Subject: Robot training workstation for college labs

We equip automation labs in vocational colleges. We need a robot training workstation: two wheeled benches that work together, each with a six-axis arm of 3 kg payload and 580 mm reach. Students will program the arms to assemble a wireless mouse, and will learn the wiring behind them. We expect to take 40 a year.

Each arm must hold its full 3 kg, tool included, with the load's centre 70 mm ahead of the flange. No joint may be slower than 200°/s, and the base must sweep at least 300°. The flange must follow ISO 9409-1-31.5-4-M5, as we own such tools. The shell and cover are 57 x 91 mm. The other parts are an AA cell and a USB receiver with a 12 x 4.5 mm plug. One filling should last for at least five mice.

The closed workstation gets a bay 1.9 m wide and 2.0 m deep. Each bench must pass a 900 mm door and weigh no more than 250 kg, so that two people can roll it. It must not tip with a loaded arm stretched over its side. The working surface should be 700 to 900 mm high. Students need to bring at least 350 mm of the switchgear clear of the bench. Our modules clip onto 35 mm rail, EN 60715.

The rooms are dry, so IP20 will do. They have 220 V single-phase sockets of 16 A and air at 5 bar. The workstation may draw 5 kW. Any emergency stop must halt both arms. We fence the area ourselves.

We understand that you have machining, sheet-metal and welding shops, and regular suppliers for forgings, extrusions, mouldings, castings, printed parts, rubber, gears, electronics and finishing.

# The design

**What the arm has to hold**

I take reach from the shoulder axis to the wrist centre. A 270 mm lower arm, a 70 mm rise at the elbow and a 302 mm forearm give 270 + √(70² + 302²) = 580 mm. The flange lies 72 mm further, so the load's centre sits up to 722 mm from the shoulder.

My link estimates are 5.5 kg for the lower arm, 3.3 for the elbow, 2.1 for the forearm and 1.1 for the wrist. Stretched level with 3 kg, they sum to about 5.5 kg·m, or 54 N·m at axis 2. Axis 3 sees about 23 N·m. Axes 4 and 5 see 3 × 9.81 × 0.142 = 4.2 N·m.

**Two benches through one door**

A single table for both arms would be about 1.6 m wide and stop at the 900 mm door. Two separate benches of 800 x 1750 mm pass it. End to end they would need 3.5 m, so they stand with their long sides together, 28 mm apart.

Each arm stands on the centre line, 1220 mm behind the front, with its controller below it and the trays ahead. The front half holds the switchgear drawer over a toolbox space. The arms are 828 mm apart, so the right arm can set a shell down on the free inner part of the left top.

**Gears without backlash**

A planetary head with 3 arcminutes of play would let the flange wander 0.57 mm at 652 mm. That takes most of the 0.8 mm lead-in of a receiver pocket. I choose strain-wave reducers whose crossed-roller bearings also carry the links.

| Axis | Motor | Ratio | Rated / peak torque | Holding load |
|---|---|---|---|---|
| 1 | 400 W | 121 | 87 / 217 N·m | none, vertical |
| 2 | 400 W | 121 | 87 / 217 N·m | 54 N·m |
| 3 | 150 W | 101 | 31 / 70 N·m | 23 N·m |
| 4 | 100 W | 50 | 7 / 23 N·m | 4.2 N·m |
| 5 | 50 W | 100 | 5.4 / 19 N·m | 4.2 N·m |
| 6 | 50 W | 50 | 3.5 / 8.3 N·m | depends on offset |

Axes 1 to 3 run at 250°/s, axes 4 and 5 at 320°/s and axis 6 at 420°/s. At 70% efficiency, axis 2 needs 54 × 4.36 / 0.7 = 340 W. Axis 3 needs about 143 of its 150 W. Axes 1, 2 and 5 turn their motors at 5,040 to 5,330 rpm, so the motors are bought for up to 6,000 rpm. Every motor has a holding brake and an absolute encoder.

**Where motors 3 and 5 go**

In line with its reducer, motor 3 would end 182 mm from the arm's middle, well outside the cover, which ends at 93 mm there. It sits in a bridge across the lower arm instead, 153 mm nearer the shoulder, and drives by a 1:1 toothed belt. Motor 5 lies crosswise in the forearm, 102 mm behind its axis, for the same reason. Slotted motor plates set the belt tension.

**A lower arm with two sides**

A one-sided arm would save a casting, but its harness would hang outside, where it snags. Two sides leave a hollow hub on the cable side. At axis 2, 13 lines pass through the 9 mm gap between the motor's 56 mm brake and the hub's 74 mm bore. Ball bearings of 80, 40 and 25 mm bore carry the cable sides of axes 2, 3 and 5.

At axis 1, 15 lines lie in a rolling loop in a moat round the drive, which allows ±165°. Nine lines loop round axis 4 between two combs. The four air hoses are 4 mm.

**Joints that carry the peak**

The elbow's six M5 on a 27 mm circle each need 70 / 0.0135 / 6 = 860 N of friction. At a coefficient of 0.15 that takes 5.8 kN of preload, about 175 MPa under a bare screw head. A 3 mm steel ring spreads it on the casting. Urethane stops end axes 1 to 3 just beyond their software limits.

**Castings for eighty arms a year**

The six housings are sand-cast in A356 and milled on their seats. Die-casting tools are hard to justify for 80 of each, and the turret alone would need a solid block of 200 x 200 x 183 mm. The shape needs draft, fillets and 2 mm of stock on machined faces.

Round pieces such as hubs and motor adapters are turned from 6061. Small covers are printed in PA12, which needs no tooling. The four large lower-arm covers are one symmetrical shape, so one mould serves them all.

**The bench under a moving arm**

The frame is 50 x 50 x 2 mm steel tube, with a rail only 30 mm high under the drawer, welded and powder-coated. A 10 mm plate carries the arm on two cross rails 300 mm apart. The 217 N·m peak puts 720 N on one rail, plus 160 N of weight, as the arm stands nearer the front one. Over a 700 mm span that gives at most 26 MPa and about 0.2 mm of sag.

Doors, drawer and tops are laser-cut or punched sheet, with rivet nuts where the sheet is too thin for a thread. Four bought casters, rated at 250 kg each, carry the bench.

**Power, air and stops**

5 kW at 220 V is 23 A, too much for one 16 A socket, so each bench has its own inlet and leakage breaker. A 3 kVA controller and a 24 V, 6 A supply draw about 14.3 A. The cables reach the drawer through an energy chain of 180 mm radius. A link cable joins the safety relays of both benches.

**Tools and trays**

The left tool grips covers and lifts cells by suction. The right one lifts shells by suction and grips receivers. Every tray has six pockets, milled in acetal with lead-ins.

**Building and servicing it**

The frame is welded and coated first. Rivet nuts follow, and the controller enters through the 700 mm wide rear opening. The slides, the wired drawer, its front, the doors and the casters come next. The front follows the drawer because the screws to the slides go in over the drawer's low edge.

Each in-line drive is built aside and sealed, then put into the arm motor first. The arm grows from the base outward. Belts are tensioned and the harness tied before the covers close. The finished arm is lowered onto two pins and held by four M10 screws. The belts, the wrist plugs and the lower arm's ties can be reached again by taking off the covers.

**Check against the brief**

- Reach 580 mm: met. The farthest cell needs 579.5 mm with the tool level, so the arm is almost straight there and the cell tray has no margin. The tray must move nearer the arm, and picking from its front row is to be tested.
- Payload at 70 mm: met on rated torque, with estimated link masses. Axis 5 is closest, at 4.2 of 5.4 N·m.
- Speed: met by calculation, at least 250°/s. At the required 200°/s axis 3 needs about 115 of its 150 W. Base sweep: met, 330° against 300°.
- 35 mm rail: met, 35 x 7.5 mm. Flange: met, four M5 on 31.5 mm. The locating pin is pressed into our own tool disc and stands 6 mm out of it. In the flange it would bar every owned tool that lacks a 5 mm hole for it.
- Five mice: met, six of each part. The shell has no nest at the handover, so one must be added on the left top and that step tested.
- Bay: met, about 1.69 x 1.88 m of 1.9 x 2.0 m, with the stop box and button unit on the drawer front, including the left pendant's lead, caster pedals and handles.
- Door: met, 826 of 900 mm over the pedals with the pendant laid on the top.
- Mass: met by estimate, about 216 of 250 kg a bench, to be weighed.
- Tipping: met at rest. 216 × 9.81 × 0.266 = 560 N·m resists 54. The moment of a hard stop is to be worked out, then tested.
- Height: met, 780 mm within 700 to 900. Switchgear: met, 450 mm of travel brings 420 mm of the panel clear, and 380 mm of the switchgear itself against 350. The third row's rear terminals stay under the top.
- 5 kW: the motors total 2.3 kW, but the controllers are rated at 6 kVA together, so this is not shown. The draw is to be worked out for the motion cycle and measured, and the drives limited if it is higher. At 14.3 A a bench, the buyer must confirm two separate 16 A circuits.
- IP20: met with the drawer shut only once the top's grommet is filled. The drawer's own edge ends 115 mm under the rail and would admit a hand, so a front of 696 x 203 mm covers it and leaves 2 mm all round. The stop box and button unit, which it would hide, clip onto a rail on its outside, over 350 mm clear of the arms. Putty must fill the room round the cables in the top's grommet, where a 12.5 mm ball would pass; it isn't in the model yet. With the drawer open, protection rests on finger-safe terminals.
- Air at 5 bar: met, the gripper gives 45 N.
- Stops: met in the wiring. A pendant's stop that ended at its own controller would halt only one arm. Its two break contacts are therefore led on through the controller and the stop cable to the bench's safety relay, which the link cable joins to the other. All stops are to be tested, above all from each pendant to the other bench.
- Forty a year: the processes suit it. The cover mould is not costed, and must be priced against printing before it is ordered.

Some trade-offs remain. With tools on, software holds axis 5 to ±115° and axis 6 to half a turn, because of the hoses. The right arm stops axis 5 at 95° upward, where its ejector nears a plug. The M3 screws at axes 5 and 6 need about 2.1 kN each, so they must be of grade 10.9, which the parts list doesn't state yet. The two sides of the lower arm meet on two round pins, and I expect about one pair in ten to need fitting. That stays open until the second pin gets a slot, as in the turret.

design.py (build123d, millimetres) builds the pieces and their assembly, and ends with product, the parts list, where each made piece names the folder of its shop programs. Its other words: bodies: what moves as one, the first standing still; joins: how the copies of a body hold; joints: a tree, each at 0 in the pose drawn; stops: copies that meet at the end of a range; couples: gears, screws, belts and cables; cables: drawn only; order: each copy with the way it comes from, and how far; show: about six seconds of the product at work; yearly: how many are made in a year; spec: the ratings, loads, sizes and flows of such a product; drives: what moves each axis; tools: tool points with their payload. Part 1 of 5:

FILE: design.py
"""Robot training workstation: two wheeled benches, each with a six-axis arm of 3 kg payload and 580 mm reach."""

import math
from bisect import bisect
from collections import defaultdict, namedtuple
from functools import cache
from itertools import accumulate

from build123d import *


X, Y, Z = Vector(1, 0, 0), Vector(0, 1, 0), Vector(0, 0, 1)


def ring(pcd, count, start=0):
    """Spots on a bolt circle."""
    turns = [math.radians(start + 360 * k / count) for k in range(count)]
    return [(pcd / 2 * math.cos(a), pcd / 2 * math.sin(a)) for a in turns]


def corners(a, b):
    """The four corners of an a x b rectangle."""
    return [(u * a / 2, v * b / 2) for u in (-1, 1) for v in (-1, 1)]


def field(columns, rows, across, down):
    """Spots in columns and rows about their middle."""
    return [((i - (columns - 1) / 2) * across, (j - (rows - 1) / 2) * down) for j in range(rows) for i in range(columns)]


def moved(spots, u, v):
    return [(a + u, b + v) for a, b in spots]


def on_x(x, spots=((0, 0),)):
    return [Vector(x, u, v) for u, v in spots]


def on_y(y, spots=((0, 0),)):
    return [Vector(u, y, v) for u, v in spots]


def on_z(z, spots=((0, 0),)):
    return [Vector(u, v, z) for u, v in spots]


# ---------------------------------------------------------------- threads and stock sizes
PITCH = {3: 0.5, 4: 0.7, 5: 0.8, 6: 1, 8: 1.25, 10: 1.5, 12: 1, 16: 1.5, 25: 1.5}  # M12, M16 and M25 are the connectors' fine threads
CLEAR = {3: 3.4, 4: 4.5, 5: 5.5, 6: 6.6, 8: 9, 10: 11}
HEAD = {3: 5.5, 4: 7, 5: 8.5, 6: 10, 8: 13, 10: 16}  # ISO 4762
KEY = {3: 2.5, 4: 3, 5: 4, 6: 5, 8: 6, 10: 8}
BUTTON = {3: (5.7, 1.65), 4: (7.6, 2.2), 8: (14, 4.4)}  # ISO 7380
DRILL_POINT, RUN_OUT, LEAD = 140, 2.5, 0.5  # RUN_OUT: pitches drilled past a blind thread
BOND = 0.03  # play of a seat that is filled with retaining compound
DRAFT, CAST_FILLET, STOCK, COVER_WALL = 1.2, 4, 2, 2.5  # STOCK: cast on the faces that are machined

# ---------------------------------------------------------------- the arm's links; f counts forward (-y) from axis 3
SHOULDER, LOWER_ARM, ELBOW_RISE, FOREARM, WRIST = 290, 270, 70, 302, 72
AXIS_RANGES = [(-165, 165), (-110, 110), (-90, 70), (-160, 160), (-120, 120), (-400, 400)]
AXIS_SPEEDS = [250, 250, 250, 320, 320, 420]
OVERRUN = 3  # degrees from a software limit to its stop
MARK = (2, 1.5)  # width and depth of the two grooves that line up when an axis stands at zero

# Servo motors with brake and absolute encoder; outlet: the reach of the block for their two leads; end: the screw in the shaft's end
Motor = namedtuple("Motor", "watts frame corner flange stator brake length round cap outlet pilot pcd holes shaft flat reach end grams")
M400 = Motor(400, 60, 79, 6, 54, 86, 110, 56, 48, 34.6, 50, 70, 4, 14, 12.5, 30, (5, 12), 1700)
M150 = Motor(150, 40, 54, 5, 62, 89, 109, 38, 32, 20, 30, 46, 2, 8, 8, 25, (3, 8), 820)
M100 = Motor(100, 40, 54, 5, 50, 77, 97, 38, 32, 20, 30, 46, 2, 8, 12.5, 25, (3, 8), 680)
M50 = Motor(50, 40, 54, 5, 38, 65, 85, 38, 32, 24.6, 30, 46, 2, 8, 8, 20, (3, 8), 540)
MOTOR_PILOT, MOTOR_SCREW, SHAFT_FLAT = 2.5, 4, 0.8

# Strain-wave units with crossed-roller output bearing; z runs from the flange's back to the output
Reducer = namedtuple("Reducer", "size ratio flange thick body body_z out out_z rear rear_z cup hub pcd screw screws out_pcd out_screw out_screws bore shaft rated peak grams")
R25 = Reducer("25", 121, 107, 10, 86, 35, 58, 38, 82, 8, 63, 14, 96, 5, 8, 42, 8, 8, 14, 0, 87, 217, 1500)
R17 = Reducer("17", 101, 79, 7, 63, 30, 38, 33, 0, 0, 43, 11, 71, 4, 6, 27, 5, 6, 8, 15, 31, 70, 700)
R14 = Reducer("14", 50, 73, 7, 56, 25, 31, 28, 56, 6, 36, 9, 65, 4, 6, 23, 4, 6, 8, 0, 7, 23, 520)
R14_FLAT = Reducer("14 flat", 100, 62, 5, 48, 13.5, 28, 17.5, 0, 0, 35, 8, 55, 3, 6, 20, 3, 6, 8, 11.5, 5.4, 19, 300)
R11 = Reducer("11", 50, 52, 15, 37, 22, 24, 24.5, 36, 2, 28, 8, 45, 3, 4, 13, 3, 4, 8, 0, 3.5, 8.3, 240)
SPIGOT = 2  # how deep an output sits in its link
WAVE_WEB = 2.5  # the floor of a wave generator's bore, which its screw draws onto the shaft's end
INPUT_BEARINGS, INPUT_BOSS = {R17: ("688", 16, 5), R14_FLAT: ("MR148", 14, 4)}, (22, 3)  # two carry the shaft of each belt-driven unit
CLAMP_RING = (14, 40, 3)  # under the heads of the screws to reducer 3

# Motor adapters
Adapter = namedtuple("Adapter", "motor reducer d pcd start screw length seal seal_w")  # start: the first screw's angle, which takes them past the motor's outlet
LARGE_ADAPTER, SMALL_ADAPTER = Adapter(M400, R25, 80, 72, 17, 4, 14, 24, 5), Adapter(M100, R14, 55, 48, 0, 3, 12, 16, 5)
ADAPTER_T, ADAPTER_SPIGOT, CORD, GROOVE_DEPTH = 8, 4, 1.5, 1.2
Seal = namedtuple("Seal", "shaft outer width")
NOSE_SEAL = Seal(M50.shaft, 15, 3)
SEALS = {"Shaft seal 14": Seal(M400.shaft, LARGE_ADAPTER.seal, LARGE_ADAPTER.seal_w), "Shaft seal 8": Seal(M100.shaft, SMALL_ADAPTER.seal, SMALL_ADAPTER.seal_w), "Nose seal": NOSE_SEAL}

# Hollow hubs and their ball bearings on the cable side
Hub = namedtuple("Hub", "bearing d outer width bore flange thick pcd screw length reach grams")
SHOULDER_HUB = Hub("6816", 80, 100, 10, 74, 98, 4, 89, 4, 10, 20, 150)
ELBOW_HUB = Hub("6808", 40, 52, 7, 34, 57, 4, 49, 4, 10, 17, 33)
WRIST_HUB = Hub("6705", 25, 32, 4, 20, 41, 3, 33, 3, 8, 14, 7)

# Timing belts, 1:1
Belt = namedtuple("Belt", "pitch teeth width back centres hub")
ELBOW_BELT, WRIST_BELT = Belt(3, 32, 9, 1.3, 153, 2), Belt(2, 30, 6, 0.8, 102, 2)
ELBOW_BELT_X, WRIST_BELT_X, PULLEY_FLANGE, PULLEY_BORE, SET_SCREW = 77.5, 47.3, 1, 8, (3, 5)

# Base
FOOT, FOOT_T, FOOT_R = 180, 12, 20
FOOT_BOLTS, FOOT_PINS = corners(150, 150), [(-70, -57), (70, -57)]  # pins
COLUMN_R, BASE_H, BASE_WALL = 85, 149, 5
BOX_W, BOX_Y, BOX_H = 126, 176, 132
DECK_Z, DECK_T, TOWER_R, SEAT_1 = 86, 7, 55, 131
WINDOW, WINDOW_Z = (92, 96), 66
PLATE_SIZE, PLATE_T, PLATE_SCREWS = (116, 120), 4, corners(105, 100)
POWER_PORT, SIGNAL_PORT, USER_PORT, AIR_PORTS = (-26, -14), (4, -14), (30, -14), moved(field(4, 1, 20, 0), 0, -38)
BOARD, BOARD_Z, BOARD_T, BOARD_HOLES, PILLAR = (86, 42), 25, 1.6, corners(78, 34), 20
ENCODER_PLUGS, BUS_PLUG, BATTERY_PLUG = moved(field(6, 1, 11, 0), 0, -14), (-22, 13), (24, 13)
EARTH_STUD, LUG = (-8, 0), (9, 12, 0.8)  # the lug's reach, height and thickness
EARTH_NUT, EARTH_WASHER = (5, 8, 4.7), (5.3, 10, 0.8)  # ISO 4032 and DIN 6798 A, M5
EARTH_STACK = [("Toothed washer", EARTH_WASHER[2]), ("Nut M5", EARTH_NUT[2]), ("Earth lug", LUG[2]), ("Toothed washer", EARTH_WASHER[2]), ("Nut M5", EARTH_NUT[2])]
LUG_TOP = EARTH_WASHER[2] + EARTH_NUT[2] + LUG[1]
BATTERY, BATTERY_RISE = (15, 52), 9.5
STOP_R, STOP_ANGLE, BUFFER = 92, 58, (16, 14, 8, 12)  # the buffer's diameter, height, thread and stud
LABEL, LABEL_AT = (70, 64, 0.5), (122, 80)

# The arm's harness. Each line has a diameter, a (column, layer) in the moat and in the lower arm, and a lane at axis 2 and at axis 4
LINE, PAIR, LANE = 4, 3, 4.2  # a hose or power lead, an encoder lead, and their spacing
Lead = namedtuple("Lead", "d moat arm hub comb")
POWER_LEADS = {1: Lead(5, None, None, None, None), 2: Lead(5, (0, 1), None, None, None), 3: Lead(LINE, (-1.5, 2), (-1.5, 3), -3.5, None),
               4: Lead(LINE, (-0.5, 2), (-1.5, 1), -2.5, None), 5: Lead(LINE, (0.5, 2), (0.5, 1), 3.5, 3), 6: Lead(LINE, (1.5, 2), (-0.5, 1), 4.5, -3)}
ENCODER_LEADS = {1: Lead(PAIR, None, None, None, None), 2: Lead(PAIR, (-1.5, 3), None, None, None), 3: Lead(PAIR, (-0.75, 3), (-1.5, 0), -1, None),
                 4: Lead(PAIR, (0, 3), (-0.5, 0), -2, None), 5: Lead(PAIR, (0.75, 3), (1.5, 0), 1, 4), 6: Lead(PAIR, (1.5, 3), (0.5, 0), 2, -4)}
USER_LEAD = Lead(LINE, (1.5, 1), (1.5, 1), 2.5, 2)
HOSES = [Lead(LINE, (k - 1.5, 0), (k - 1.5, 2), hub, k - 2) for k, hub in enumerate((-0.5, -1.5, 1.5, 0.5))]
HARNESS = [*POWER_LEADS.values(), *ENCODER_LEADS.values(), USER_LEAD, *HOSES]
MOAT_R, MOAT_LOOP, MOAT_TIES = 65.5, 245, (135, 130)  # the rolling loop of axis 1: its radius, and the angles of its bend and its two ties
TIE_TAB, TIE_FOOT, TIE_SCREW = 1.5, 3.5, 10  # a tie's tab, its bundle's height over the seat, and its screw's distance along the bundle
MOAT_TIE, ARM_TIE, ARM_TIE_Z = (17.2, 17.2), (17.2, 13), (88, 215)  # the bundles' sections; the heights of the ties in the lower arm
MOTOR_STRAP, MOTOR_STRAP_X = (M400.round / 2, 34.6, 140), -58  # the radii of what it lies on and of the lines' backs, and the lines' angle
LOOP_R, LOOP_LIFT, LOOP_CORNER = 62, 6, (42, 70)  # the loop of axis 2: its outer radius, its rise over the tie's layers, and its corner under the tie
Comb = namedtuple("Comb", "radius step depth play")
DECK_COMB, ROOT_COMB, COMB_EAR = Comb(45, 7.5, 11, 1), Comb(29.5, 10, 8, 0.2), 2  # step: degrees from lane to lane
DECK_COMB_SCREW, ROOT_COMB_SCREWS = (0, -34), [(-29, -10), (29, -10)]
WRIST_PLUGS, WRIST_PLUGS_F, WRIST_PLUG_SCREWS = (20, 18, 9), 246, field(1, 2, 0, 27)

# Swing plate and turret
SWING_R, SWING_Z, SWING_TOP, SWING_HUB_R, SWING_HUB_TOP = 100, 152, 166, 51, 178
SWING_SLOT, SWING_SLOT_AT = (MOAT_R, 22, 64), 69  # radius, width, angle and bearing of the harness's way
TURRET_SCREWS, TURRET_PINS, SKIRT_SEAT = ring(178, 6, 30), ring(178, 2), 173
PIN_SLOT = (7, 6.04, 7)  # length, width and depth of the turret's slot for the second dowel; it points at the first
SKIRT = [(100, 166), (100, 177), (95, 182), (44, 206)]
SKIRT_ROOM = [(79, 166), (78, 183), (36, 203)]
NECK, NECK_R, TURRET_WALL = (96, 114), 32, 6
BARREL_R, BARREL_X = 59, 56
SEAT_2, DECK_2, CUP_2 = 34, 12, R25.body + 4

# Lower arm
SIDE_X, RIM_X, SIDE_R, RIM_WALL = 58, 82, (72, 47), 5
PARTING_X, FLOOR_X, SPOT_X = 62, 67.5, 66  # the floor as cast and as spot-faced
BRIDGE_Z, BRIDGE, BRIDGE_R = LOWER_ARM - ELBOW_BELT.centres, (88, 63), 12
BRIDGE_BORE, BRIDGE_ROOM, BRIDGE_END = (50, 46), (72, 46), -60
BRIDGE_SCREWS, BRIDGE_PINS = moved(corners(66, 30), 0, BRIDGE_Z), [(-33, BRIDGE_Z), (33, BRIDGE_Z)]
COVER_SCREWS = [(-61, 40), (61, 40), (-41, 235), (41, 235)]
COVER_RISE, COVER_EDGE, COVER_SEAT = (21, 11), 22, 3
Stop = namedtuple("Stop", "axis side radius groove depth angle")  # it runs in a groove between two dampers; side: under (-1) or over the axis
STOP_2, STOP_3 = Stop(2, -1, 60, 16, 17, 22), Stop(3, 1, 37.5, 12, 15, 0)  # angle: the thickness of the turret's lug
STOP_LUG, STOP_PIN, STOP_PAD_X = (66, 74), (10, 32), 78  # the lug's radius and end, the elbow's pin, and the pad behind its groove
SHOULDER_PAD, ELBOW_PAD = 55, (100, 130)  # how far up the drive side is solid, and the other pad's outline
MotorPlate = namedtuple("MotorPlate", "motor size slots screw")
ELBOW_PLATE, WRIST_PLATE = MotorPlate(M150, (78, 56), corners(64, 32), 4), MotorPlate(M50, (62, 52), corners(52, 32), 3)
MOTOR_PLATE_T, BELT_TAKE_UP = 4, 3

# Elbow housing: rows of f, bottom, top, half width and fullness
ELBOW_ROWS = [(-95, 18, 126, 50, 3), (-58, 12, 132, 54, 3.4), (0, 10, 133, 54, 3.6), (70, 12, 132, 54, 3.3), (105, 16, 128, 53, 2.7), (128, 21, 120, 49.5, 2.1), (140, 22, 118, 48, 2)]
ELBOW_TAIL, ELBOW_BACK, ELBOW_NOSE, ELBOW_R, ELBOW_WALL = 30, -45, 133, 50, 5
SEAT_4, DECK_4, DECK_SLOT, ELBOW_FACE_Z = 84, 11, (45.5, 13, 70), 17
ELBOW_COVER_SCREWS = moved(corners(70, 82), 0, 72)

# Forearm: rows of f, half height, half width and fullness
FOREARM_ROWS = [(128, 47, 47, 2), (136, 47, 47, 2), (152, 47, 53, 2.7), (178, 46, 58, 3.8), (240, 44, 58, 4), (296, 42, 58, 4), (344, 42, 58, 4)]
FORK_R, FOREARM_ROOT, CHEEK_X, FORK_X, FORK_F, COVER_F = 42, 134, 42, 29, 236, 152
ROOT_BOSS, ROOT_SEAT, ROOT_ACCESS, ROOT_SLOT = 43, 120, 33, (31, 15, 100)
MOTOR_ROOM, MOTOR_5_X = (-35, 27, 142, 230, 34), 34  # x, f and half height
FOREARM_WINDOWS = [(X, (52, 43, 5)), (-X, (54, 52, 8))]  # length, height and corner
MOTOR_5_F = FOREARM - WRIST_BELT.centres
FOREARM_COVER_SCREWS = [(-163, 0), (-258, -26), (-258, 26)]
COVER_DISH = [(0, 3), (3.5, 3), (11, 15), (0, 15)]  # round the rear screw of a forearm cover, from its seat
USER_PAD, USER_PAD_F, USER_PAD_SIZE, USER_SOCKET, USER_AIR = 42, 186, (72, 58), (24.5, -MOTOR_5_F), moved(field(4, 1, 14, 0), 0, -167)
WRIST_UNION = (10, 14, 12.5, 10)  # M10 x 1, its length, and the diameter and height of its head

# Wrist; its origin is where axes 4, 5 and 6 meet
TILT, TILT_R, TILT_BACK, TILT_FRONT = (54, 62), 12, 28, 39
TILT_POCKET, MOTOR_6_F, TILT_CAP_END, TILT_CAP_SCREWS = 44, 29, 60, [(0, -26.5), (0, 26.5)]
TILT_BOSS, TILT_GROOVE, CHEEK_RELIEF = (37, 5), (25, 22), (42, 5)  # the bearing's boss, the reach and width of the leads' way, and the boss's room
OUTPUT_5_X, NOSE_F, NOSE_SCREWS = 25.5, 31.5, corners(42, 50)
FLANGE_D, FLANGE_T, FLANGE_RECESS, FLANGE_HOLES, FLANGE_PIN = 40, 10, (20, 5.5), ring(31.5, 4, 45), (0, 15.75)  # ISO 9409-1-31.5-4-M5

# Wrist tools; their origin is the middle of the flange's face
TOOL_DISC, BEAM, BEAM_SCREWS = (44, 10), (24, 12), [(-5, 0), (5, 0)]
TOOL_STRAP = (TOOL_DISC[0] / 2, TOOL_DISC[0] / 2 + LANE, 36)  # as the motor's strap
COVER_TOOL, SHELL_TOOL = (70, 112), (27, 70)  # how far ahead the ejector and the gripper sit
POST, GRIPPER, JAW_T, JAW_STROKE = (28, 14, 68), (36, 46, 32), 8, 8
JAW_X, JAW_Z = GRIPPER[0] / 2 + 1 + JAW_STROKE + JAW_T, -GRIPPER[2] / 2 - 2  # the middle of an open jaw's outer face
BEAM_HOLES, GRIPPER_HOLES, FINGER_HOLES = field(2, 1, 13, 0), field(1, 2, 0, 28), field(1, 2, 0, 12)
GRIPPER_PORTS, CUP_STEM, CUP_BARB = moved(field(2, 1, 18, 0), 0, -10), 8, 12
FINGER_T, LONG_FINGER = 5, (16, 60)  # 70 mm open, 54 shut, for the 57 mm covers
SHORT_FINGER, SHORT_FINGER_GAP = (10, 43), 24  # 24 mm open, 8 shut, for the 14.5 mm receivers
EJECTOR_Z, AIR_WAY_Z, EJECTOR_HOLES = 44, 52.5, field(2, 1, 18, 0)
ANGLED_SOCKET = (-16, 0, 9.5)  # the mouth of the fitting on the post

# ---------------------------------------------------------------- the bench; y counts from its front
BENCH_W, BENCH_D, BENCH_GAP, CASTER_H, TOP_Z = 800, 1750, 28, 130, 780
TUBE, TUBE_WALL, TUBE_R, MID_RAIL, MID_RAIL_Z = 50, 2, 3, 30, 470
TOP_T, TOP_EDGE = 2, 23
FRAME_TOP, SILL_Z = TOP_Z - TOP_EDGE, CASTER_H + TUBE
OPENING, LONG_OPENING, HEAD_Z = BENCH_W - 2 * TUBE, BENCH_D - 2 * TUBE, FRAME_TOP - TUBE
ARM_Y, ARM_Z = 1220, TOP_Z - TOP_T
ROBOT_PLATE, ROBOT_PLATE_Y, PIN_SEAT = (300, 350, 10), 25, 6.5
FLOOR_T, FLOOR_LAP, FLOOR_RAILS, TOP_RAILS = 1.5, 15, (760, 1300), (400, 860)
PARTITION_Y, BAY_T, BAY_FRONT = 760, 2, 4
SKIN_T, PAN_DEPTH, PANEL_GAP = 1.2, 20, 0.2
VENT, VENT_PITCH = (2, 20), 10
DOOR_VENT, DOOR_BANDS = 20, field(1, 4, 0, 54)
SIDE_VENT, SIDE_BANDS = 24, [(y, z) for y in (140, 410, 680) for z in (-185, -131, 131, 185)]
DOOR_GAP, HINGE_IN, HINGE_Y, HINGE_PIN, DOOR_SWING = 2, 20, 9, 5, 138.5
DOOR_W, FRONT_DOOR_H, REAR_DOOR_H = (OPENING - 3 * DOOR_GAP) / 2, MID_RAIL_Z - SILL_Z - 2 * DOOR_GAP, HEAD_Z - SILL_Z - 2 * DOOR_GAP
HINGE_X = OPENING / 2 - DOOR_GAP - HINGE_IN
LATCH, LATCH_IN, LATCH_SCREWS, LATCH_SPINDLE = (28, 100, 7), 48, field(1, 2, 0, 76), (0, 20)
MAGNET, MAGNET_SPOTS = (16, 20), moved(field(2, 1, 24, 0), 0, -40)
DOOR_POST, DOOR_POST_Y, DOOR_POST_SCREWS = (46, 24, 2), SKIN_T + MAGNET[1], moved(field(2, 1, 20, 0), 0, 37)
CAM_Y = DOOR_POST_Y + DOOR_POST[2] + 1  # the latch's cam swings behind the post
CASTER_AT, CASTER_PAD, CASTER_BOLTS = (300, 100), (100, 100, 8), corners(64, 64)
WHEEL, CASTER_TRAIL = (100, 40), 34
SLIDE, SLIDE_Z, SLIDE_Y, SLIDE_TRAVEL = (12.7, 45, 650), 556, 8, 450
SLIDE_FIXING, DRAWER_FIXING = (70, 360, 640), (42, 610)
DRAWER, DRAWER_Z, DRAWER_T = (OPENING - 2 * BAY_T - 2 * SLIDE[0], 700, 86), 506, 1.5
HANDLE_CENTRES, HANDLE_Z = 96, 568
DRAWER_FRONT, FRONT_Z = (OPENING - 2 * DOOR_GAP, HEAD_Z - MID_RAIL_Z - MID_RAIL - 2 * DOOR_GAP), (HEAD_Z + MID_RAIL_Z + MID_RAIL) / 2
FRONT_SCREWS, FRONT_RAIL_Z, FRONT_ROW = moved(field(4, 2, 200, 50), 0, 550), 660, [("Button unit", -130), ("Stop box", 130)]
FRONT_WIRES, WIRE_GROMMET = [(-160, -28), (-70, -28), (130, -28)], 13  # the wires' ways through the right front, from the middle of its rail
PANEL, PANEL_Y, PANEL_GRID, PANEL_SLOT = (640, 640, 14), 350, (12, 11, 50, 50), (4, 20)
PANEL_Z, PANEL_BOLTS = DRAWER_Z + DRAWER_T + PANEL[2], corners(550, 600)
DIN_RAIL, DUCT, RAIL_ROWS, DUCT_ROWS, ROW_SCREWS = (35, 7.5, 600), (30, 55, 610), (100, 250, 450), (175, 350, 550), (-250, 250)
CONTROLLER, CONTROLLER_Y, CONTROLLER_BOLTS = (449, 442, 310), 1380, corners(474, 380)
CONTROLLER_PLUGS = {name: 55 * k for k, name in enumerate(("mains", "stop", "I/O", "encoders", "motors", "pendant", "bus"), -3)}
MAINS_INLET, FLOOR_STUDS, LINK_SOCKET = (-60, 1682), [(-110, 1682), (-200, 1682)], (140, 1682)  # clear of the casters' sweep
DRAWER_STUD = (-150, 560)
RIVET_NUT, FLUSH_NUT = (9, 14, 1), (6, 10.5)  # hole, length and rim of the M6; hole and length of the M4

# The drawer's energy chain, 80 x 21 inside; it rolls beside the controller
CHAIN_X, CHAIN_R, CHAIN_H, CHAIN_FIXED_Y = -278, 180, 28, 900
CHAIN_END, CHAIN_END_SCREWS, CHAIN_WINDOWS = (110, 30, CHAIN_H), field(2, 1, 98, 0), [(86, 18), (110, 44)]  # the windows in the drawer and the partition
CHAIN_Z = SILL_Z + FLOOR_T + CHAIN_H / 2 + 2 * CHAIN_R
CHAIN_WAYS = {"mains in": (11, -34), "mains out": (11, -21.5), "earth": (4, -12.5), "stop": (6, -6), "I/O": (8, 2.5), "link": (8, 12), "bus": (6, 20.5), "valves": (6, 28), "user": (6, 35.5)}  # diameter and place

# What stands on the tops
Tray = namedtuple("Tray", "size columns rows pitch pocket lead")  # lead: the width of the pockets' lead-in
PRODUCT_TRAY = Tray((235, 205, 15), 3, 2, (74, 98), (58, 92, 6, 12), 1.5)
COVER_TRAY = Tray((225, 255, 10), 3, 2, (72, 120), (58, 92, 4, 20), 0.5)
SHELL_TRAY = Tray((200, 205, 12), 3, 2, (64, 99), (58, 92, 4, 20), 0.5)
CELL_TRAY = Tray((46, 200, 20), 2, 3, (22, 56), (15, 15, 16, 7.5), 1)
RECEIVER_TRAY = Tray((86, 130, 15), 3, 2, (26, 70), (12.4, 4.9, 8, 1.5), 0.8)  # for a USB-A plug, 12 x 4.5
TRAY_LEAD_ANGLE, CORNER_RELIEF = 30, 2.5
TRAYS = [{"Product tray": (PRODUCT_TRAY, -212, 754), "Cover tray": (COVER_TRAY, 88, 748), "Cell tray": (CELL_TRAY, -99, 550)},
         {"Shell tray": (SHELL_TRAY, -72, 755), "Receiver tray": (RECEIVER_TRAY, 104, 715)}]
CRADLE, CRADLE_T, CRADLE_AT, CRADLE_SCREWS = (126, 150, 70), 2, [(-259, 1130), (250, 1085)], field(1, 2, 0, 90)
PENDANT_LEAN, PENDANT_T, PENDANT_SHIFT, PENDANT_HEEL = 25, 48, -16, (-20, 22)
PENDANT_OUTLINE = [(-105, -78), (86, -78), (122, -96), (166, -55), (166, 55), (122, 98), (55, 78), (-105, 78)]
PENDANT_GRIP = (CRADLE[0] - 2 * CRADLE_T - 2, 70, 20)  # the hump on its back, which lies between the cradle's cheeks
PENDANT_CAP, PENDANT_BAR = (120, 22, 22), (100, 16, 6)  # the place and diameter of the port's cap, on which the grip stands; the bar on its top edge
PEDESTAL, PEDESTAL_AT, PEDESTAL_FRONT, PEDESTAL_SLOPE, PEDESTAL_T = (100, 130, 150), (-342, 985), 104, 28, 1.5
PEDESTAL_TAB, PEDESTAL_SCREWS = 18, [(-30, 74), (30, 74), (59, -30)]
BRACKET, BRACKET_AT = (24, 160, 6), (-302, 1675)
BRACKET_FOOT, BRACKET_SCREWS = (64, 66), moved(corners(44, 30), 0, 41)
REGULATOR_AT, REGULATOR_SCREWS = (-36, 130), field(2, 1, 24, 0)
VALVES, VALVES_AT, VALVE_SCREWS = (90, 60, 30), (-215, 1520), field(2, 1, 78, 0)
TOP_HOLE, GROMMET = (0, 1600), 50


# ---------------------------------------------------------------- features
def facing(point, way, x_dir=None):
    """The place whose z axis points along way."""
    return Plane(Vector(point), x_dir=x_dir, z_dir=way).location


def spun(profile):
    """A solid of revolution about z through (r, z) corners."""
    return Solid.revolve(Face(Wire.make_polygon([(r, 0, z) for r, z in profile])), 360, Axis.Z)


def revolved(profile, points=((0, 0, 0),), way=Z, mode=Mode.ADD):
    with Locations(*[facing(p, way) for p in points]):
        add(spun(profile), mode=mode)


def boss(points, way, d, height, mode=Mode.ADD):
    """Round bosses that rise from the points along way."""
    revolved([(0, 0), (d / 2, 0), (d / 2, height), (0, height)], points, way, mode)


def bore(points, way, d, depth, above=0, lead=0):
    """Flat-bottomed bores in a face that looks along way, cleared to above over it."""
    mouth = [(d / 2, -lead), (d / 2 + lead, 0)] + [(d / 2 + lead, above)] * bool(above) if lead else [(d / 2, above)]
    revolved([(0, -depth), (d / 2, -depth), *mouth, (0, above)], points, way, Mode.SUBTRACT)


def drill_tip(d):
    return d / 2 / math.tan(math.radians(DRILL_POINT / 2))


def tapped(points, way, size, depth):
    """Blind threads, with the tap drill's run-out and point."""
    core = size - PITCH[size]
    floor = depth + RUN_OUT * PITCH[size]
    revolved([(0, -floor - drill_tip(core)), (core / 2, -floor), (core / 2, -depth), (size / 2, -depth), (size / 2, 0), (0, 0)], points, way, Mode.SUBTRACT)


def reamed(points, way, d, depth):
    """Blind dowel holes, with the pilot drill's point."""
    core = d - 0.2
    revolved([(0, -depth - 1 - drill_tip(core)), (core / 2, -depth - 1), (core / 2, -depth), (d / 2, -depth), (d / 2, 0), (0, 0)], points, way, Mode.SUBTRACT)


def block(x0, x1, y0, y1, z0, z1, mode=Mode.ADD):
    add(Solid.make_box(abs(x1 - x0), abs(y1 - y0), abs(z1 - z0), Plane((min(x0, x1), min(y0, y1), min(z0, z1)))), mode=mode)


def slab(point, way, size, radius, height, x_dir=None, taper=0, mode=Mode.ADD):
    """A rounded rectangle about the point, extruded along way; its first size lies along x_dir."""
    with BuildSketch(Plane(Vector(point), x_dir=x_dir or (Y if abs(way.X) else X), z_dir=way)) as outline:
        RectangleRounded(*size[:2], radius) if 2 * radius < min(size[:2]) else Circle(radius)
    extrude(outline.sketch, amount=height, taper=taper, mode=mode)


def pocket(point, way, size, radius, depth, above=0, x_dir=None):
    slab(Vector(point) - way * depth, way, size, radius, depth + above, x_dir, mode=Mode.SUBTRACT)


def arc_slot(point, way, toward, radius, width, angle, depth, mode=Mode.SUBTRACT):
    """A curved slot about the point, whose middle lies toward the given side."""
    with BuildSketch(Plane(Vector(point), x_dir=toward, z_dir=way)) as outline:
        with BuildLine(mode=Mode.PRIVATE) as path:
            CenterArc((0, 0), radius, -angle / 2, angle)
        SlotArc(path.wire(), width)
    extrude(outline.sketch, amount=-depth, mode=mode)


def zero_mark(start, end, way):
    """A short groove in a face that looks along way."""
    start, end = Vector(start), Vector(end)
    with BuildSketch(Plane((start + end) / 2 + way * 2, x_dir=end - start, z_dir=way)) as outline:
        SlotCenterToCenter((end - start).length, MARK[0])
    extrude(outline.sketch, amount=-MARK[1] - 2, mode=Mode.SUBTRACT)


def prism(plane, points, height, radius=0, mode=Mode.ADD):
    with BuildSketch(plane) as outline:
        Polygon(*points, align=None)
        if radius:
            fillet(outline.vertices(), radius)
    extrude(outline.sketch, amount=height, dir=plane.z_dir, mode=mode)


def joined(first, second, radius):
    """Two cast forms as one, with a fillet where they meet."""
    whole = first.fuse(second)
    seams = [e for e in whole.edges() if all(min(f.distance_to(e @ t) for f in s.faces()) < 0.01 for s in (first, second) for t in (0.3, 0.7))]
    inside = [e for e in seams if all(min(old.distance_to(e @ 0.4) for old in s.edges()) > 0.01 for s in (first, second))]
    return whole.fillet(radius, inside)


def two_arcs(r1, r2, length):
    """The outline round two circles, the second one length further along y."""
    lean = math.asin((r1 - r2) / length)
    a, b = (r1 * math.cos(lean), r1 * math.sin(lean)), (r2 * math.cos(lean), length + r2 * math.sin(lean))
    c, d = (-b[0], b[1]), (-a[0], a[1])
    return Wire([Edge.make_three_point_arc(d, (0, -r1), a), Edge.make_line(a, b), Edge.make_three_point_arc(b, (0, length + r2), c), Edge.make_line(c, d)])


def flange_on(point, out, along, length, t, outline, angle=90, up=Z):
    """A bend of inside radius t on the edge whose underside runs through the point, and the wall beyond it.
    outline: the wall's corners, along the edge and from the end of the bend; gives the plane of its outer face."""
    start = Plane(Vector(point) - along * (length / 2), x_dir=along, z_dir=out)
    section = Face(Wire.make_polygon([start.origin, start.origin + along * length, start.origin + along * length + up * t, start.origin + up * t]))
    axis = Axis(Vector(point) + up * 2 * t, out.cross(up))
    add(Solid.revolve(section, angle, axis))
    root = axis.position + (up * -2 * t).rotate(Axis((0, 0, 0), axis.direction), angle)
    rise, inward = (v.rotate(Axis((0, 0, 0), axis.direction), angle) for v in (out, up))
    add(Solid.extrude(Face(Wire.make_polygon([root + along * u + rise * v for u, v in outline])), inward * t))
    return root + rise * max(v for _, v in outline), rise, inward


def strip(length, height):
    return [(-length / 2, 0), (length / 2, 0), (length / 2, height), (-length / 2, height)]


def pan(size, t, holes=(), slots=(), closed=False):
    """A sheet with four flanges that rise from z = 0; holes are (x, y, d), slots (x, y, w, l); closed: the flanges meet at the corners."""
    w, l, h = size
    rim = [Wire.make_circle(d / 2, Plane((x, y, 0))) for x, y, d in holes] + [Wire.make_rect(a, b, Plane((x, y, 0))) for x, y, a, b in slots]
    with BuildPart(mode=Mode.PRIVATE) as flanges:
        for out, along, reach, length in ((X, Y, w, l), (-X, Y, w, l), (Y, X, l, w), (-Y, X, l, w)):
            flange_on(out * (reach / 2 - 2 * t), out, along, length - 4 * t, t, strip(length - (2 * t + 0.4 if closed else 4 * t), h - 2 * t))
    add([Solid.extrude(Face(Wire.make_rect(w - 4 * t, l - 4 * t), rim), Z * t), *flanges.solids()], clean=False)


# ---------------------------------------------------------------- flowing forms
def section_at(x, y0, y1, z0, z1, n, slope):
    """The outline across X at x. n: 2 an ellipse, 4 nearly square. Both halves lean in from z = 0 by slope, the draft."""
    y, half, edges = (y0 + y1) / 2, (y1 - y0) / 2, []
    for high in (z1, z0):
        lean = min(slope * abs(high), 0.6 * half)
        turns = [k * math.pi / 400 for k in range(401)]
        rise = [abs(math.sin(t)) ** (2 / n) if 0 < k < 400 else 0 for k, t in enumerate(turns)]
        fine = [Vector(x, y + (half - lean * r) * math.copysign(abs(math.cos(t)) ** (2 / n), math.cos(t)), high * r) for t, r in zip(turns, rise)]
        run = [0, *accumulate((b - a).length for a, b in zip(fine, fine[1:]))]
        spots = [(bisect(run, s := run[-1] * k / 12) - 1, s) for k in range(1, 12)]
        points = [fine[0], *(fine[i] + (fine[i + 1] - fine[i]) * ((s - run[i]) / (run[i + 1] - run[i])) for i, s in spots), fine[-1]]
        ways = [Vector(0, -lean, way * high).normalized() * (run[-1] / 12) for way in (1, -1)]
        edges.append(Edge.make_spline(points, ways, parameters=list(range(13)), scale=False))
    return Wire(edges)


def rounded(row, depth, how):
    """Rows that close an end over depth: a "barrel" about z, or "flat" with an edge of that radius."""
    x, y0, y1, z0, z1, n = row
    y, out = (y0 + y1) / 2, []
    for f in (0.15, 0.22, 0.3, 0.4, 0.5, 0.6, 0.7, 0.8, 0.87, 0.93, 0.97, 0.99, 1)[2 * (how == "flat"):]:
        fy, fz, edge = (f, 1 - (1 - f) ** 4 * 0.6, 0) if how == "barrel" else (1, 1, abs(depth) * (1 - f))
        out.append((x + depth * (1 - math.sqrt(1 - f * f)), y + (y0 - y) * fy + edge, y + (y1 - y) * fy - edge, z0 * fz + edge, z1 * fz - edge, n))
    return out


def even(rows, count=36):
    """Rows at even steps, on curves that pass through the given ones and never overshoot them."""
    steps = [math.hypot(b[0] - a[0], max(abs(v - u) for u, v in zip(a[1:5], b[1:5]))) for a, b in zip(rows, rows[1:])]
    rates = [[(v - u) / h for u, v in zip(a, b)] for a, b, h in zip(rows, rows[1:], steps)]
    slopes = [rates[0], *([2 * p * q / (p + q) if p * q > 0 else 0 for p, q in zip(a, b)] for a, b in zip(rates, rates[1:])), rates[-1]]
    out = []
    for i in range(count):
        s, k = i * sum(steps) / (count - 1), 0
        while k < len(steps) - 1 and s > steps[k]:
            s, k = s - steps[k], k + 1
        t, h = s / steps[k], steps[k]
        out.append([(1 + 2 * t) * (1 - t) ** 2 * a + t * (1 - t) ** 2 * h * p + t * t * (3 - 2 * t) * b + t * t * (t - 1) * h * q for a, b, p, q in zip(rows[k], rows[k + 1], slopes[k], slopes[k + 1])])
    return out


def flowing(rows, wall=0, start=None, end=None):
    """A smooth solid that runs forward through rows of (f, bottom, top, half width, fullness), drafted from x = 0; with wall, the room inside."""
    rows = [(f, low + wall, high - wall, wall - half, half - wall, n) for f, low, high, half, n in rows]
    for way, how in ((1, start), (-1, end)):
        first, rest = (rows[0], rows[1:]) if way > 0 else (rows[-1], rows[-2::-1])
        first = (first[0] + way * (wall if how else -bool(wall)), *first[1:])
        rows = ((rounded(first, way * (how[0] - wall), how[1]) if how else [first]) + rest)[::way]
    rows = even(rows)
    near = [(rows[max(k - 1, 0)], rows[min(k + 1, len(rows) - 1)]) for k in range(len(rows))]
    steep = [min(math.hypot(1, max(abs(b[1] - a[1]), abs(b[2] - a[2])) / (b[0] - a[0])), 4) for a, b in near]
    forward = Plane((0, 0, 0), x_dir=-Y, z_dir=-X)
    return Solid.make_loft([forward * section_at(*r, math.tan(math.radians(1.5)) * s) for r, s in zip(rows, steep)])


# ---------------------------------------------------------------- bolt circles of the drives
def flange_spots(r):
    return ring(r.pcd, r.screws)


def output_spots(r):
    return ring(r.out_pcd, r.out_screws)


def motor_spots(m):
    return ring(m.pcd, m.holes, 45)


def adapter_spots(a):
    return ring(a.pcd, 4, a.start)


def hub_spots(h):
    return ring(h.pcd, 4, 45)


def polar(radius, angle):
    return ring(2 * radius, 1, angle)


OUTPUT_1, OUTPUT_2 = SEAT_1 + R25.out_z, SEAT_2 + R25.out_z
OUTPUT_3, OUTPUT_4 = SPOT_X + R17.thick - R17.out_z, SEAT_4 + R14.out_z
SEAT_5 = OUTPUT_5_X + R14_FLAT.out_z - R14_FLAT.thick
CLAMP_SEAT = OUTPUT_3 - 8
ELBOW_AXIS, FOREARM_AXIS, WRIST_AXIS = [(0, LOWER_ARM)], [(0, ELBOW_RISE)], [(-FOREARM, 0)]
MARKS = {  # each link's zero marks by axis: the groove's ends, and the way its face looks
    "Base": {1: ((74, 0, BASE_H), (85, 0, BASE_H), Z)},
    "Swing plate": {1: ((84, 0, SWING_Z), (SWING_R + 2, 0, SWING_Z), -Z)},
    "Turret": {2: ((-BARREL_X, 0, SHOULDER + 54), (-BARREL_X, 0, SHOULDER + BARREL_R + 2), -X)},
    "Arm support": {2: ((-SIDE_X, 0, BARREL_R), (-SIDE_X, 0, BARREL_R + 10), X), 3: ((-SIDE_X, 0, LOWER_ARM - ELBOW_R), (-SIDE_X, 0, LOWER_ARM - ELBOW_R - 10), X)},
    "Elbow housing": {3: ((-BARREL_X, 0, -42), (-BARREL_X, 0, -ELBOW_R - 2), -X), 4: ((0, -ELBOW_NOSE, ELBOW_RISE + 41), (0, -ELBOW_NOSE, ELBOW_RISE + 53), -Y)},
    "Forearm": {4: ((0, -FOREARM_ROOT, 42), (0, -FOREARM_ROOT, 50), Y), 5: ((FORK_X - 2, -FOREARM, FORK_R - 2), (FORK_X + 6, -FOREARM, FORK_R - 2), Z)},
    "Tilt body": {5: ((10, 0, TILT[1] / 2), (22, 0, TILT[1] / 2), Z)},
    "Wrist nose": {6: ((0, -TILT_FRONT, -28), (0, -TILT_FRONT, -TILT[1] / 2 - 2), -Y)},
    "Tool flange": {6: ((0, -16, 0), (0, -FLANGE_D / 2 - 2, 0), Z)}}


def zero_marks(piece):
    for mark in MARKS[piece].values():
        zero_mark(*mark)


def stop_groove(stop):
    """Where a stop's groove points, its radius and width, and the angle between the middles of its two dampers."""
    low, high = AXIS_RANGES[stop.axis - 1]
    middle = math.radians((low + high) / 2) * (-1 if stop == STOP_2 else 1)  # the lug stands still, and the pin turns
    reach = stop.angle / 2 + math.degrees((stop.groove + STOP_PIN[0] * (stop == STOP_3)) / 2 / stop.radius)
    return Vector(0, -math.sin(middle), math.cos(middle)) * stop.side, stop.radius, stop.groove + BOND, round(high - low + 2 * (OVERRUN + reach))


def damper_spots(stop):
    toward, radius, _, angle = stop_groove(stop)
    return [toward.rotate(Axis.X, side * angle / 2) * radius for side in (1, -1)]


def moat_tie(k):
    """The tie on the moat's floor (0) or under the swing plate (1); its screw lies toward the loop."""
    outward, way = on_z(0, polar(1, MOAT_TIES[k]))[0], -1 if k else 1
    return facing(outward * MOAT_R + Z * (SWING_Z if k else DECK_Z + DECK_T), Z * way, outward * way)


def arm_tie(k):
    """The lower (0) or upper (1) tie in the arm support; its screw lies under it."""
    return facing((-FLOOR_X, 0, ARM_TIE_Z[k]), -X, Y)


def tie_screws(*ties):
    return [(at * Pos(0, TIE_SCREW)).position for at in ties]


# ---------------------------------------------------------------- base
@cache
def base_outside(stock=0):
    """Foot, column and connector box as cast; stock lies on the faces that are machined."""
    lean = math.tan(math.radians(DRAFT))
    with BuildPart() as box:
        slab((0, (BOX_Y + 5) / 2, -stock), Z, (BOX_W, BOX_Y + 5), 8, BOX_H + stock, taper=DRAFT)
        fillet(box.faces().sort_by(Axis.Z)[-1].edges(), 4)
    column = spun([(0, -stock), (COLUMN_R, -stock), (COLUMN_R - BASE_H * lean, BASE_H + stock), (0, BASE_H + stock)])
    with BuildPart() as foot:
        slab((0, 0, -stock), Z, (FOOT, FOOT), FOOT_R, FOOT_T + stock, taper=DRAFT)
        fillet(foot.faces().sort_by(Axis.Z)[-1].edges(), 1.5)
    with BuildPart() as base:
        add(joined(column, box.part.solid(), CAST_FILLET))
        add(foot.part)
    return base.part


@cache
def base_room(stock=0):
    """The motor's room, the connector box and the moat in which the harness rolls."""
    low, high = COLUMN_R - BASE_WALL, COLUMN_R - BASE_WALL - BASE_H * math.tan(math.radians(DRAFT))
    at = lambda z: low + (high - low) * z / BASE_H
    seat, throat, floor = SEAT_1 + stock, R25.rear / 2 - stock, DECK_Z + DECK_T
    with BuildPart() as room:
        with BuildSketch(Plane.XZ) as half:
            Polygon((0, -stock), (low, -stock), (at(DECK_Z), DECK_Z), (throat, DECK_Z), (throat, seat), (TOWER_R, seat), (TOWER_R, floor), (at(floor), floor), (high, BASE_H + stock), (0, BASE_H + stock), align=None)
            fillet([v for v in half.vertices() if v.X > TOWER_R - 1 and DECK_Z - 1 < v.Y < floor + 1], CAST_FILLET)
        revolve(half.sketch, Axis.Z)
        with BuildPart(mode=Mode.PRIVATE) as box:
            front, back = TOWER_R + 3, BOX_Y - 8
            slab((0, (front + back) / 2, -stock), Z, (BOX_W - 2 * BASE_WALL - 1, back - front), 8, BOX_H - BASE_WALL - 1 + stock, taper=DRAFT)
            fillet(box.faces().sort_by(Axis.Z)[-1].edges(), CAST_FILLET)
        add(box.part)
    return room.part


@cache
def base_buffer_boss():
    """Metal under the buffer of axis 1."""
    with BuildPart() as lug:
        boss(on_z(BOX_H - 22, polar(STOP_R, STOP_ANGLE)), Z, 20, 20)
    return lug.part


@cache
def make_base():
    with BuildPart() as base:
        add(base_outside())
        add(base_room() - base_buffer_boss(), mode=Mode.SUBTRACT)
        block(-BOX_W, BOX_W, BOX_Y, BOX_Y + 10, 0, BOX_H, Mode.SUBTRACT)
        bore(on_z(SEAT_1), Z, R25.rear, 1, lead=LEAD)
        bore(on_z(SEAT_1, flange_spots(R25)), Z, R25.screw, 12)
        bore(on_z(SEAT_1, flange_spots(R25)), Z, R25.screw - PITCH[R25.screw], SEAT_1 - DECK_Z)
        bore(on_z(FOOT_T - 1, FOOT_BOLTS), Z, 22, 0, above=2)  # spot faces
        bore(on_z(FOOT_T, FOOT_BOLTS), Z, CLEAR[10], FOOT_T)
        reamed(on_z(0, FOOT_PINS), -Z, 6, 7)
        bore(on_z(BOX_H - 1, polar(STOP_R, STOP_ANGLE)), Z, BUFFER[0] + 2, 0, above=20)
        tapped(on_z(BOX_H - 1, polar(STOP_R, STOP_ANGLE)), Z, BUFFER[2], BUFFER[3] + 2)
        bore(tie_screws(moat_tie(0)), Z, 3, DECK_T)
        zero_marks("Base")
        pocket((0, BOX_Y, WINDOW_Z), Y, WINDOW, 8, 13)
        bore(on_y(BOX_Y, moved(PLATE_SCREWS, 0, WINDOW_Z)), Y, 4, 14)
    return base.part


@cache
def make_connector_plate():
    with BuildPart() as plate:
        slab((0, 0, 0), Z, PLATE_SIZE, 5, PLATE_T)
        for spots, d in ((PLATE_SCREWS, CLEAR[4]), ([EARTH_STUD], CLEAR[5]), ([POWER_PORT], 25), ([SIGNAL_PORT, USER_PORT], 16), (AIR_PORTS, 12), (moved(BOARD_HOLES, 0, BOARD_Z), CLEAR[3])):
            bore(on_z(PLATE_T, spots), Z, d, PLATE_T)
    return plate.part


@cache
def make_encoder_board():
    with BuildPart() as board:
        Box(*BOARD, BOARD_T, align=(Align.CENTER, Align.CENTER, Align.MIN))
        bore(on_z(BOARD_T, BOARD_HOLES), Z, 3.2, BOARD_T)
    return board.part


@cache
def make_rating_plate():
    with BuildPart() as plate:
        slab((0, 0, 0), Z, LABEL, 3, LABEL[2])
    return plate.part


# ---------------------------------------------------------------- swing plate and turret
def swing_profile():
    pilot, room = R25.out / 2, R25.body / 2 + 2
    below = [(SWING_R - 1, SWING_Z), (room, SWING_Z), (room, OUTPUT_1 - SPIGOT), (pilot + LEAD, OUTPUT_1 - SPIGOT), (pilot, OUTPUT_1 - SPIGOT + LEAD), (pilot, OUTPUT_1), (12, OUTPUT_1)]
    above = [(12, SWING_HUB_TOP), (SWING_HUB_R - 3, SWING_HUB_TOP), (SWING_HUB_R, SWING_HUB_TOP - 3), (SWING_HUB_R, SWING_TOP), (SWING_R - LEAD, SWING_TOP), (SWING_R, SWING_TOP - LEAD), (SWING_R, SWING_Z + 1)]
    return below + above


@cache
def make_swing_plate():
    with BuildPart() as plate:
        revolved(swing_profile())
        bore(on_z(SWING_HUB_TOP, output_spots(R25)), Z, CLEAR[R25.out_screw], SWING_HUB_TOP - OUTPUT_1)
        bore(on_z(SWING_TOP, TURRET_SCREWS), Z, 5, SWING_TOP - SWING_Z)
        reamed(on_z(SWING_TOP, TURRET_PINS), Z, 6, 7)
        bore(on_z(SWING_TOP, polar(STOP_R, STOP_ANGLE + 180)), Z, BUFFER[2], SWING_TOP - SWING_Z)
        arc_slot((0, 0, SWING_TOP), Z, *on_z(0, polar(1, SWING_SLOT_AT)), *SWING_SLOT, SWING_TOP - SWING_Z)
        tapped(tie_screws(moat_tie(1)), -Z, 3, 6)
        zero_marks("Swing plate")
    return plate.part


def drafted(size, radius, height, z):
    """An upright form with rounded corners whose sides lean in from y = 0."""
    w, l = size[0] / 2, size[1] / 2
    lean = l * math.tan(math.radians(DRAFT + 0.3))
    with BuildPart() as form:
        with BuildSketch(Plane.XY.offset(z)) as outline:
            Polygon((w, 0), (w - lean, l), (lean - w, l), (-w, 0), (lean - w, -l), (w - lean, -l), align=None)
            fillet([v for v in outline.vertices() if abs(v.Y) > 1], radius)
        extrude(amount=height)
    return form.part.solid()

def stop_lug(stock=0):
    """The lug under the barrel that ends the travel of axis 2; its flanks are milled to the dampers' round."""
    outer, end = STOP_LUG[0], STOP_LUG[1] + stock
    lean, half = math.tan(math.radians(DRAFT + 1)), 16
    with BuildPart() as lug:
        prism(Plane.XY.offset(SHOULDER - outer), [(NECK[0] / 2 - 3, -half), (end, -half), (end + half * lean * bool(stock), 0), (end, half), (NECK[0] / 2 - 3, half)], 16)
        boss(on_x(0, [(0, SHOULDER)]), X, 2 * outer, end + 1, Mode.INTERSECT)
    return lug.part


def lug_flanks():
    """The path round the barrel's end that leaves the lug standing: its direction, radius, width and angle."""
    return Z, STOP_2.radius, STOP_2.groove, round(360 - STOP_2.angle - math.degrees(STOP_2.groove / STOP_2.radius))


@cache
def turret_outside(stock=0):
    """Skirt, neck and the barrel of axis 2 as cast."""
    low = SKIRT[0][1] - stock
    skirt = spun([(0, low), (SKIRT[0][0], low), *SKIRT[1:], (0, SKIRT[-1][1])])
    neck = drafted(NECK, NECK_R, SHOULDER - 190, 190)
    ends, crown, r = BARREL_X + stock, stock * 0.7, BARREL_R + 1
    with BuildPart() as barrel:
        boss(on_x(-ends - crown, [(0, SHOULDER)]), X, 2 * BARREL_R, 2 * (ends + crown))
        if crown:  # draft on the pattern's ends
            prism(Plane.XY.offset(SHOULDER - r), [(ends, -r), (ends + crown, 0), (ends, r), (-ends, r), (-ends - crown, 0), (-ends, -r)], 2 * r, mode=Mode.INTERSECT)
    with BuildPart() as turret:
        add(joined(skirt, neck, 10))
        add(barrel.part)
        add(stop_lug(stock))
    return turret.part


@cache
def turret_room(stock=0):
    """The cored inside: under the skirt, up the neck and along the barrel."""
    h, low = SHOULDER_HUB, SKIRT[0][1] - 2 * stock
    room_r, ends, deck = BARREL_R - TURRET_WALL, BARREL_X + 2 * stock, SEAT_2 - DECK_2
    shoulder, seat = h.outer / 2 - 3, h.width - BARREL_X
    left = [(h.outer / 2 - 3, -ends), (shoulder, seat + 4), (room_r, seat + 10)]
    right = [(room_r, deck - 4), (room_r - 4, deck), (R25.rear / 2 - stock, deck), (R25.rear / 2 - stock, SEAT_2 + stock), (R25.flange / 2 + 0.5 - stock, SEAT_2 + stock), (R25.flange / 2 + 0.5 - stock, ends)]
    with BuildPart() as room:
        revolved([(0, -ends), *left, *right, (0, ends)], [(0, 0, SHOULDER)], X)
        revolved([(0, low), (SKIRT_ROOM[0][0], low), *SKIRT_ROOM[1:], (0, SKIRT_ROOM[-1][1])])
        size = [s - 2 * TURRET_WALL for s in NECK]
        add(drafted(size, NECK_R - TURRET_WALL, 36, 190))
        slab((-9, 0, 220), Z, (58, size[1] - 8), 22, 55)
    return room.part


@cache
def make_turret():
    axis, h = [(0, SHOULDER)], SHOULDER_HUB
    with BuildPart() as turret:
        add(turret_outside())
        add(turret_room(), mode=Mode.SUBTRACT)
        bore(on_x(SEAT_2, axis), X, R25.rear, 1, lead=LEAD)
        bore(on_x(SEAT_2, moved(flange_spots(R25), 0, SHOULDER)), X, R25.screw, DECK_2 + 4)
        bore(on_x(-BARREL_X, axis), -X, h.outer + BOND, h.width, lead=LEAD)
        bore(on_x(BARREL_X, axis), X, R25.flange + 1, 0, above=STOP_LUG[1] - BARREL_X)
        arc_slot((STOP_LUG[1], 0, SHOULDER), X, *lug_flanks(), STOP_LUG[1] - BARREL_X)
        zero_marks("Turret")
        bore(on_z(SKIRT_SEAT, TURRET_SCREWS), Z, 10, 0, above=20)
        bore(on_z(SKIRT_SEAT, TURRET_SCREWS), Z, CLEAR[5], SKIRT_SEAT - SWING_TOP)
        reamed(on_z(SWING_TOP, TURRET_PINS[:1]), -Z, 6, 7)
        with BuildSketch(Plane.XY.offset(SWING_TOP)):  # the first dowel locates the turret, and the second only clocks it
            with Locations(TURRET_PINS[1]):
                SlotOverall(*PIN_SLOT[:2])
        extrude(amount=PIN_SLOT[2], mode=Mode.SUBTRACT)
    return turret.part


# ---------------------------------------------------------------- lower arm; its origin lies on axis 2
def side_plane(x):
    return Plane((x, 0, 0), x_dir=Y if x > 0 else -Y, z_dir=X if x > 0 else -X)


def side_member(side, stock, pad):
    """A tray that opens outward, with four bosses for its cover and a pad behind a stop's groove; side is 1 on the right and -1 on the left."""
    rim, way = side_plane(side * (RIM_X + stock)), X * side
    with BuildPart() as outer:
        extrude(side_plane(side * SIDE_X) * Face(two_arcs(*[r + 0.5 for r in SIDE_R], LOWER_ARM)), amount=RIM_X + stock - SIDE_X, dir=way, taper=DRAFT)
        fillet(outer.faces().sort_by(Axis((0, 0, 0), way))[0].edges(), PARTING_X - SIDE_X)
    with BuildPart() as room:
        extrude(rim * Face(two_arcs(*[r - RIM_WALL for r in SIDE_R], LOWER_ARM)), amount=RIM_X + stock - FLOOR_X, dir=-way, taper=2)
        fillet(room.faces().sort_by(Axis((0, 0, 0), way))[0].edges(), 3)
    with BuildPart() as tray:
        add(outer.part)
        add(room.part, mode=Mode.SUBTRACT)
        with BuildPart(mode=Mode.PRIVATE) as lugs:
            for y, z in COVER_SCREWS:
                slab(Vector(side * (FLOOR_X - 1), y + math.copysign(8, y), z), way, (30, 14), 6.5, RIM_X + stock - FLOOR_X + 1, taper=2)
            add(pad)
        add(lugs.part & outer.part)
    return tray.part.solid()


@cache
def lower_arm_outside(stock=0):
    """The drive side with the bridge; its shoulder is solid round the cup for reducer 2 and the stop's groove."""
    cup = CUP_2 / 2
    with BuildPart() as bridge:
        slab((SIDE_X + 2, 0, BRIDGE_Z), -X, BRIDGE, BRIDGE_R, SIDE_X + 2 - BRIDGE_END + stock, taper=DRAFT)
    with BuildPart() as pad:
        slab((FLOOR_X - 1, 0, SHOULDER_PAD - SIDE_R[0]), X, (2 * SIDE_R[0] + 20, 2 * SIDE_R[0]), 5, RIM_X + stock - FLOOR_X + 1, taper=2)
    with BuildPart() as arm:
        add(joined(side_member(1, stock, pad.part), bridge.part.solid(), 3))
        revolved([(0, SIDE_X), (cup - 3, SIDE_X), (cup - 6, PARTING_X - 0.5), (0, PARTING_X - 0.5)], way=X, mode=Mode.SUBTRACT)
    return arm.part


@cache
def bridge_room(stock=0):
    """The cored room of motor 3."""
    with BuildPart() as room:
        slab((BRIDGE_END + 18, 0, BRIDGE_Z), X, (BRIDGE_ROOM[0], BRIDGE_ROOM[1] + 2), 8, 90)
        fillet(room.faces().filter_by(Axis.X).edges(), 5)
        slab((BRIDGE_END - stock, 0, BRIDGE_Z), X, BRIDGE_BORE, 6, FLOOR_X - BRIDGE_END + stock)
    return room.part


def motor_3_screws():
    return moved(ELBOW_PLATE.slots, 0, BRIDGE_Z)


@cache
def make_lower_arm():
    with BuildPart() as arm:
        add(lower_arm_outside())
        add(bridge_room(), mode=Mode.SUBTRACT)
        bore(on_x(SIDE_X), -X, CUP_2, OUTPUT_2 - SPIGOT - SIDE_X)
        bore(on_x(OUTPUT_2 - SPIGOT), -X, R25.out, SPIGOT, lead=LEAD)
        bore(on_x(RIM_X), X, 24, RIM_X - OUTPUT_2)
        bore(on_x(RIM_X, output_spots(R25)), X, CLEAR[R25.out_screw], RIM_X - OUTPUT_2)
        arc_slot((SIDE_X, 0, 0), -X, *stop_groove(STOP_2), STOP_2.depth)
        bore(on_x(SPOT_X, ELBOW_AXIS), X, R17.flange + 1, 0, above=RIM_X - SPOT_X)
        bore(on_x(SPOT_X, ELBOW_AXIS), X, R17.body, SPOT_X - SIDE_X, lead=LEAD)
        bore(on_x(SPOT_X, moved(flange_spots(R17), 0, LOWER_ARM)), X, R17.screw, SPOT_X - SIDE_X)
        pocket((SPOT_X, 0, BRIDGE_Z), X, (ELBOW_PLATE.size[0] + 4, ELBOW_PLATE.size[1] + 6), 8, 0, above=4)
        tapped(on_x(SPOT_X, motor_3_screws()), X, ELBOW_PLATE.screw, 9)
        tapped(on_x(RIM_X, COVER_SCREWS), X, 4, 11)
        tapped(on_x(BRIDGE_END, BRIDGE_SCREWS), -X, 5, 11)
        reamed(on_x(BRIDGE_END, BRIDGE_PINS), -X, 6, 7)
    return arm.part


@cache
def arm_support_outside(stock=0):
    """The tray, whose pad leaves a way for the harness to the elbow hub."""
    with BuildPart() as pad:
        with BuildSketch(Plane((1 - FLOOR_X, 0, LOWER_ARM), x_dir=Z, z_dir=-X)) as outline:
            with Locations((ELBOW_PAD[0] / 2 + COVER_SCREWS[-1][1] - LOWER_ARM, 0)):
                Rectangle(*ELBOW_PAD)
            with Locations((-ELBOW_PAD[0] / 2, 0)):
                SlotCenterToCenter(ELBOW_PAD[0], ELBOW_HUB.flange - 3, mode=Mode.SUBTRACT)
            fillet([v for v in outline.vertices().group_by(Axis.X)[0]], 5)
        extrude(outline.sketch, amount=STOP_PAD_X - FLOOR_X + 1, taper=2)
    return side_member(-1, stock, pad.part)


@cache
def make_arm_support():
    """The cable side of the lower arm."""
    with BuildPart() as arm:
        add(arm_support_outside())
        for hub, z in ((SHOULDER_HUB, 0), (ELBOW_HUB, LOWER_ARM)):
            bore(on_x(-SPOT_X, [(0, z)]), -X, hub.flange + 2, 0, above=STOP_PAD_X - SPOT_X)
            bore(on_x(-SPOT_X, [(0, z)]), -X, hub.d, SPOT_X - SIDE_X, lead=LEAD)
            bore(on_x(-SPOT_X, moved(hub_spots(hub), 0, z)), -X, hub.screw, SPOT_X - SIDE_X)
        arc_slot((-SIDE_X, 0, LOWER_ARM), X, *stop_groove(STOP_3), STOP_3.depth)
        pocket((BRIDGE_END, 0, BRIDGE_Z), X, (BRIDGE[0], BRIDGE[1]), BRIDGE_R - 2, 0, above=3)
        pocket((-SPOT_X, 0, BRIDGE_Z), -X, (BRIDGE[0] - 4, BRIDGE[1] - 13), 8, 0, above=4)
        pocket((-SPOT_X, 0, BRIDGE_Z), -X, (44, 44), 8, SPOT_X + BRIDGE_END)
        bore(on_x(-SPOT_X, BRIDGE_SCREWS), -X, CLEAR[5], SPOT_X + BRIDGE_END)
        bore(on_x(-SPOT_X, BRIDGE_PINS), -X, 6, SPOT_X + BRIDGE_END)
        tapped(on_x(-RIM_X, COVER_SCREWS), -X, 4, 11)
        tapped(tie_screws(arm_tie(0), arm_tie(1)), -X, 3, 6)
        zero_marks("Arm support")
    return arm.part


def cover_crown(wall):
    """The lower arm's cover, or the room in it: it rises from the rim in a round edge and falls toward the elbow."""
    wires = []
    for angle in (0, 18, 36, 54, 72, 90):
        rise, inset = math.sin(math.radians(angle)), wall + (COVER_EDGE - wall) * (1 - math.cos(math.radians(angle))) * 0.92 + 0.08 * (COVER_EDGE - wall) * angle / 90
        low, high = ((h - wall + bool(wall)) * rise - bool(wall) for h in COVER_RISE)
        plane = Plane((low, 0, 0), x_dir=Y, z_dir=(LOWER_ARM, 0, low - high))
        wires.append(plane * two_arcs(SIDE_R[0] - inset, SIDE_R[1] - inset, LOWER_ARM))
    return Solid.make_loft(wires)


def arm_cover_room():
    with BuildPart() as room:
        add(cover_crown(COVER_WALL))
        revolved([(0, 0), (5.8, 0), (6.6, 30), (0, 30)], on_x(-2, COVER_SCREWS), X, Mode.SUBTRACT)
    return room.part
